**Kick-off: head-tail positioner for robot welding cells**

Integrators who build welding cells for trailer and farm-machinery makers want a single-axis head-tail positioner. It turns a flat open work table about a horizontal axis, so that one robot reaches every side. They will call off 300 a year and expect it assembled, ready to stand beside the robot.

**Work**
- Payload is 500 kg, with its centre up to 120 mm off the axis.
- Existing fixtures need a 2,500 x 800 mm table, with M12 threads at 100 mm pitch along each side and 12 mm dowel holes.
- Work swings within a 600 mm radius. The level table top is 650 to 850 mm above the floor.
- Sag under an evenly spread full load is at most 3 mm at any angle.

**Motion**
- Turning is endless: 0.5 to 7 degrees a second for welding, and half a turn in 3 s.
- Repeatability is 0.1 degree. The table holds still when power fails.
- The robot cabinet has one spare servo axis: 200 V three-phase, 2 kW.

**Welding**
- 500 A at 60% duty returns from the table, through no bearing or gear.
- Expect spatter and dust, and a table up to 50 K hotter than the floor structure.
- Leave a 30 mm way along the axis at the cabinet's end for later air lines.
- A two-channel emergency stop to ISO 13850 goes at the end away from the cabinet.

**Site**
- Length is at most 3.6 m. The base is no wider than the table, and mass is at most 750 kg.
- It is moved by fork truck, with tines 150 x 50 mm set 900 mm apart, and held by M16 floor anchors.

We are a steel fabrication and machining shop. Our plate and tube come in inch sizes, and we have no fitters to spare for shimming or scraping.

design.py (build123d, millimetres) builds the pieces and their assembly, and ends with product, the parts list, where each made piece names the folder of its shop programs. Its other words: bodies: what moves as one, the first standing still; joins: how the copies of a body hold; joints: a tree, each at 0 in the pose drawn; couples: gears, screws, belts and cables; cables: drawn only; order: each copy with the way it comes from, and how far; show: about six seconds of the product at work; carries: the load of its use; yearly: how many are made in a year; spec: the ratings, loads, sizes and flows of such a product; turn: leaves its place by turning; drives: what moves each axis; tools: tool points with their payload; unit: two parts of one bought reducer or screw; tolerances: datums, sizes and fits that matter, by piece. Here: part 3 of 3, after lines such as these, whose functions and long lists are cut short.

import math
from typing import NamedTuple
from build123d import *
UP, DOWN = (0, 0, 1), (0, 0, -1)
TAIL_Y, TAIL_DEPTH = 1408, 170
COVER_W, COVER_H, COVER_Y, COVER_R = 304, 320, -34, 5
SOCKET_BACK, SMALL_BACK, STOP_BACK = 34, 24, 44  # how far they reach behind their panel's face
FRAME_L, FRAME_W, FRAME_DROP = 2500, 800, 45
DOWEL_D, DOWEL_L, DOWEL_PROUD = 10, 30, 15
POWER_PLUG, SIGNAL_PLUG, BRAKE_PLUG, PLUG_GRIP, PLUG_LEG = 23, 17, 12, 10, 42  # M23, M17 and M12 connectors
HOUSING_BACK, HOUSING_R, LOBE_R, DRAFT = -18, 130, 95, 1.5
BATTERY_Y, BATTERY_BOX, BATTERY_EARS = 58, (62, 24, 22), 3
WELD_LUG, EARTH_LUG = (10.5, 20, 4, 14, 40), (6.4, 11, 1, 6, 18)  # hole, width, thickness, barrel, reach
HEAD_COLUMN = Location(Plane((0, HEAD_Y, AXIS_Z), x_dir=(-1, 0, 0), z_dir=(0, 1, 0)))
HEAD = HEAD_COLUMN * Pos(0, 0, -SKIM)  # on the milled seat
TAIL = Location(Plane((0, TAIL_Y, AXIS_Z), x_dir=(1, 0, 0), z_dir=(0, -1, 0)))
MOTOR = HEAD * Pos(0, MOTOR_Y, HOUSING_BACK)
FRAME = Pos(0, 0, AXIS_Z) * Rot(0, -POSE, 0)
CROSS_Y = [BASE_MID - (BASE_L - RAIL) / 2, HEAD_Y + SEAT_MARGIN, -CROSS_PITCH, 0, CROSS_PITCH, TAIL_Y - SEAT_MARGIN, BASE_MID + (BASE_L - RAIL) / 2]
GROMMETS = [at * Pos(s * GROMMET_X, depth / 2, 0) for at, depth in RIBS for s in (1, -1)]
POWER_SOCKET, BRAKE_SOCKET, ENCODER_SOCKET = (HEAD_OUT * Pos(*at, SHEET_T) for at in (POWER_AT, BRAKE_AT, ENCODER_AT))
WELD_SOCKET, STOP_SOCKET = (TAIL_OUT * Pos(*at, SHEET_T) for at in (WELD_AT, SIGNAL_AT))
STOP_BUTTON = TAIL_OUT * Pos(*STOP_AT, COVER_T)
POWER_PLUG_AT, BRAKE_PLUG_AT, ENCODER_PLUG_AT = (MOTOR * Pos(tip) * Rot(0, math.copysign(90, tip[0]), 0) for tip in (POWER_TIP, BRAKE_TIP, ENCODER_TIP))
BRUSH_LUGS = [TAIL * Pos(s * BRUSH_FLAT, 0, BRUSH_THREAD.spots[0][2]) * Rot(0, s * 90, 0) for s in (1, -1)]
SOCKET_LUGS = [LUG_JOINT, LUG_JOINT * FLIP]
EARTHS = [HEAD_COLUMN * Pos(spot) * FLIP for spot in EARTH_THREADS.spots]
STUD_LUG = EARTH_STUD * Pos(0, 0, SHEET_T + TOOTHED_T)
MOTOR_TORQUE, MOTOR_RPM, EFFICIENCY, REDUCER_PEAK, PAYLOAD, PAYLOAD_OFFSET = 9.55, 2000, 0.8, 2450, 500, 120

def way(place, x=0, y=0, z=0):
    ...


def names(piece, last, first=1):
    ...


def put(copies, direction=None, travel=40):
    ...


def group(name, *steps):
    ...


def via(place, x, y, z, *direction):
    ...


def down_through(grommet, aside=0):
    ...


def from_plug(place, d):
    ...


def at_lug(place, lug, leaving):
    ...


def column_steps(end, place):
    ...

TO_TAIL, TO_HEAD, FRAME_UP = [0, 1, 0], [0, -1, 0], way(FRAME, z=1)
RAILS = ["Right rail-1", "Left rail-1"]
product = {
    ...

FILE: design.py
    # Supply rails; the servo drive and the safety relay stand in the robot's cabinet.
    #   200 V three-phase, 10 A (30 A peak), from the servo drive and its fuses: power socket, 4 x 2.5 mm2, power plug, motor.
    #   Earth, 4 mm2: power socket to the head column, and from a second screw there to the socket plate's stud, on a spot left bare.
    #   24 V, 0.9 A, from the drive's brake output: brake socket, 4 x 0.75 mm2, brake plug, brake. Two cores serve the winding's thermal protector.
    #   5 V, 0.2 A and serial data, from the drive's encoder input: signal socket, three shielded pairs, signal plug, encoder.
    #   3.6 V, 30 uA, from the battery box: two cores to the signal plug, which keep the turn count.
    #   24 V, two channels, from the safety relay: stop socket, 4 x 0.75 mm2, stop button. It takes the drive's torque off and drops the brake.
    #   Welding return, 500 A at 60% duty: frame, tail shaft, collector ring, brush halves, 2 x 35 mm2, welding socket.
    #     The bolted faces on this way are rubbed bare.
    # Leads are gripped by their plugs, sockets and crimps, and have the slack to draw their panel off; the slack is not drawn
    "cables": [
        {"d": 12, "finish": "orange plastic", "through": [from_plug(POWER_PLUG_AT, POWER_PLUG), *down_through(GROMMETS[0], -4),
                                                          via(POWER_SOCKET, 0, 70, -SOCKET_BACK - 60, 0, -1, 0), via(POWER_SOCKET, 0, 4, -SOCKET_BACK, *UP)]},
        {"d": 6, "finish": "black rubber", "through": [from_plug(BRAKE_PLUG_AT, BRAKE_PLUG), *down_through(GROMMETS[0], 8),
                                                       via(BRAKE_SOCKET, -10, 50, -SMALL_BACK - 45, 0, -1, 0), via(BRAKE_SOCKET, 0, 0, -SMALL_BACK, *UP)]},
        {"d": 7, "finish": "green plastic", "through": [from_plug(ENCODER_PLUG_AT, SIGNAL_PLUG), *down_through(GROMMETS[1]),
                                                        via(ENCODER_SOCKET, 10, 50, -SMALL_BACK - 45, 0, -1, 0), via(ENCODER_SOCKET, 0, 0, -SMALL_BACK, *UP)]},
        {"d": 3, "finish": "black rubber", "through": [via(HEAD, -20, BATTERY_Y, HOUSING_BACK - BATTERY_BOX[2], *DOWN), via(ENCODER_PLUG_AT, 0, 60, 0.75 * SIGNAL_PLUG, 0, -1, 0),
                                                       via(ENCODER_PLUG_AT, 0, SIGNAL_PLUG / 2, 0.75 * SIGNAL_PLUG, 0, -1, 0)]},
        {"d": 4, "finish": "#9bbf30 plastic", "through": [at_lug(EARTHS[0], EARTH_LUG, True), via(EARTHS[0], 0, -50, 40, *UP), via(POWER_SOCKET, 0, -8, -SOCKET_BACK, *UP)]},
        {"d": 4, "finish": "#9bbf30 plastic", "through": [at_lug(EARTHS[1], EARTH_LUG, True), via(EARTHS[1], 0, -45, 40, *UP), via(STUD_LUG, 0, -EARTH_LUG[4] - 13, 16, *DOWN), at_lug(STUD_LUG, EARTH_LUG, False)]},
        {"d": 12, "finish": "black rubber", "through": [at_lug(BRUSH_LUGS[0], WELD_LUG, True), *down_through(GROMMETS[2], -4), at_lug(SOCKET_LUGS[1], WELD_LUG, False)]},
        {"d": 12, "finish": "black rubber", "through": [at_lug(BRUSH_LUGS[1], WELD_LUG, True), *down_through(GROMMETS[3]), at_lug(SOCKET_LUGS[0], WELD_LUG, False)]},
        {"d": 6, "finish": "grey plastic", "through": [via(STOP_BUTTON, 0, 0, -STOP_BACK, *DOWN), via(STOP_BUTTON, -15, -45, -STOP_BACK - 35, 0, -1, 0), *down_through(GROMMETS[2], 8),
                                                       via(STOP_SOCKET, -10, 50, -SMALL_BACK - 45, 0, -1, 0), via(STOP_SOCKET, 0, 0, -SMALL_BACK, *UP)]},
    ],
    "order": [
        column_steps("Head", HEAD_COLUMN),
        column_steps("Tail", TAIL),
        group("frame", put(names("Long tube", 2)), put("End tube-1", TO_HEAD, 100), put("End tube-2", TO_TAIL, 100), put(names("Frame pad", 2), way(FRAME, z=-1)),
              put(names("Long strip", 2), FRAME_UP), put(names("End strip", 2), FRAME_UP), put(names("Frame dowel", 2), way(FRAME, z=-1))),
        put(RAILS),
        put(names("Loop boss", 8), UP),
        put(names("Cross member", len(CROSS_Y)), UP, 100),
        put(names("Rail cap", 2), TO_HEAD),
        put(names("Rail cap", 4, 3), TO_TAIL),
        put(names("Foot", 3), (1, 0, 0), 100),
        put(names("Foot", 6, 4), (-1, 0, 0), 100),
        put(names("Foot rib", 12), UP, 100),
        put("Deck-1", UP),
        # The finished columns are lined up on the base, by a laser square to the head's milled seat and a length gauge, and then stitched down
        put("@Head column", UP),
        put("@Tail column", UP),
        {"put": names("Grommet", 2), "path": [[0, 0, 130], [0, -150, 0]]},
        {"put": names("Grommet", 4, 3), "path": [[0, 0, 130], [0, 150, 0]]},

        group("reducer", put(["Reducer case-1", "Reducer carrier-1", "Reducer input-1"]), put("Centre gear-1", TO_HEAD), put(names("Centre gear screw", 6), TO_HEAD),
              put(["Gear bearing outer ring-1", "Gear bearing inner ring-1"], TO_HEAD), put("Reducer O-ring-1", TO_HEAD, 70), put("Flange O-ring-1", TO_TAIL)),
        group("output", put("Output flange-1"), put("Through pipe-1", TO_HEAD), put(names("Drive pin", 3), TO_TAIL)),
        group("gearbox", put("Gear housing-1"),
              put("@reducer", TO_TAIL, 70), put(names("Reducer screw", 13), TO_TAIL, 70), put("@output", TO_TAIL, 130), put(names("Flange screw", 9), TO_TAIL, 70),
              put("Oil seal-1", TO_HEAD), put("Grease plug-1", UP), put("Grease nipple-1", DOWN), put("Battery box-1", TO_HEAD), put(names("Battery screw", 2), TO_HEAD)),
        put("@gearbox", TO_TAIL, 60),
        put(names("Housing screw", 8), TO_HEAD, 230),
        group("motor", put(["Motor stator-1", "Motor rotor-1", "Motor brake-1", "Motor encoder-1"]), put("Motor O-ring-1", TO_TAIL, 50), put("Key-1", way(MOTOR, x=1)),
              put("Input gear-1", TO_TAIL), put("Gear washer-1", TO_TAIL), put("Input gear screw-1", TO_TAIL),
              put(["Power plug-1", "Brake plug-1"], way(MOTOR, x=1)), put("Signal plug-1", way(MOTOR, x=-1))),
        put("@motor", TO_HEAD, 240),
        put(names("Motor screw", 4), TO_HEAD, 210),
        *[put(names(piece, 2), TO_HEAD, 200) for piece in ("Earth lug", "Toothed washer", "Earth screw")],

        put("Tail insulator-1", TO_HEAD),
        put("Tail housing-1", TO_HEAD),
        put(names("Housing sleeve", 8), TO_TAIL, 180),
        *[{"put": [copy], "path": [[0, 40, 0], [0, 0, COVER_Y], [0, TAIL_DEPTH, 0]]} for copy in ("Tail liner-1", "Tail clamp ring-1")],
        put(names("Disc screw", 8), TO_HEAD, 110),
        # On the bench, the bearing is pressed on by its inner ring, and the nut is tightened and locked in the open
        group("tail spindle", put("Tail flange-1"), put("Tail shaft-1", TO_HEAD, 230), put("Bearing cap-1", TO_TAIL, 210),
              put(["Tail bearing outer ring-1", "Tail bearing inner ring-1"], TO_TAIL, 190), put("Locknut-1", TO_TAIL, 160)),
        put("@tail spindle", TO_HEAD, 200),
        put(names("Cap screw", 6), TO_HEAD, 60),

        # The bushes are pressed into the blackened bracket, which then goes back on the mill for their bores
        group("head bracket", put("Bracket plate-1"), put("Bracket shelf-1", TO_TAIL), put(names("Pin bush", 3), TO_HEAD)),
        group("tail bracket", put("Tail bracket plate-1"), put("Bracket shelf-2", TO_HEAD)),
        put("Head insulator-1", TO_TAIL),
        put("@head bracket", TO_TAIL),
        put(names("Bracket sleeve", 6), TO_TAIL),
        put("Head liner-1", TO_TAIL),
        put("Head clamp ring-1", TO_TAIL),
        put(names("Head bracket screw", 6), TO_TAIL, 70),
        put("Spatter cap-1", TO_TAIL),
        put("Bore plug-1", TO_TAIL),
        put("@tail bracket", TO_HEAD),
        put(names("Tail bracket screw", 6), TO_HEAD, 60),
        {"put": ["@frame"], "path": [way(FRAME, z=DOWEL_PROUD + 5), way(FRAME, x=FRAME_W)]},  # in from the side, and down on its dowels
        put(names("Frame washer", 8), way(FRAME, z=-1)),
        put(names("Frame screw", 8), way(FRAME, z=-1), 60),

        # The brush is built on the bench, captive on its pins, and goes in once the frame holds the tail shaft against its springs
        group("brush", put("Brush plate-1"), put(names("Brush spring", 4), TO_TAIL), put(names("Brush half", 2), TO_TAIL), put(names("Brush pin", 4), TO_TAIL, 80),
              *[put(f"{piece}-{k}", way(BRUSH_LUGS[k - 1], z=1)) for k in (1, 2) for piece in ("Welding lug", "Brush lug screw")]),
        put("@brush", TO_TAIL, 160),
        put(names("Brush plate washer", 2), TO_TAIL, 150),
        put(names("Brush plate screw", 2), TO_TAIL, 170),
        put("Collector ring-1", TO_TAIL, 100),
        put(names("Collector screw", 4), TO_TAIL, 110),

        group("head sockets", put("Head socket plate-1"), put("Earth stud-1", TO_HEAD), put(["Power socket-1", "Brake socket-1", "Signal socket-1"], TO_HEAD),
              put("Large socket nut-1", TO_TAIL), put(names("Small socket nut", 2), TO_TAIL), put("Socket cap-1", TO_HEAD),
              *[put(copy, TO_TAIL) for copy in ("Toothed washer-3", "Earth lug-3", "Earth washer-1", "Earth nut-1")]),
        group("tail sockets", put("Tail socket plate-1"), put(["Welding socket-1", "Stop socket-1"], TO_TAIL), put(["Large socket nut-2", "Small socket nut-3"], TO_HEAD),
              put("Welding lug-3", TO_HEAD), put("Welding lug-4", TO_HEAD), put("Socket lug screw-1", TO_HEAD)),
        group("stop", put("Tail cover-1"), put("Stop button-1", TO_TAIL, 50), put("Stop button nut-1", TO_HEAD, 50)),
        put("@head sockets", TO_HEAD, 60),
        put("@tail sockets", TO_TAIL, 70),
        put("Head cover-1", TO_HEAD),
        put("@stop", TO_TAIL, 60),
        put(names("Cover screw", 4) + names("Plate screw", 4), TO_HEAD),
        put(names("Cover screw", 8, 5) + names("Plate screw", 8, 5), TO_TAIL),
        put(names("Fork loop", 4), UP),
        put(names("Loop screw", 8), UP, 90),
        put(names("Eyebolt", 4), UP),
    ],
    "show": [{"move": {"turn": -45}, "seconds": 0.8}, {"move": {"turn": -90}, "seconds": 1.2}, {"move": {"turn": -180}, "seconds": 1.5}, {"move": {"turn": -360}, "seconds": 2.8}],
    "spec": {
        "grams": 640000,
        "size": [FRAME_W, None, None],
        "loads": [{"joint": "turn", "newton_metres": round(PAYLOAD * 9.81 * PAYLOAD_OFFSET / 1000)}],
        "volts": 200,
        "watts": 2000,
    },
}
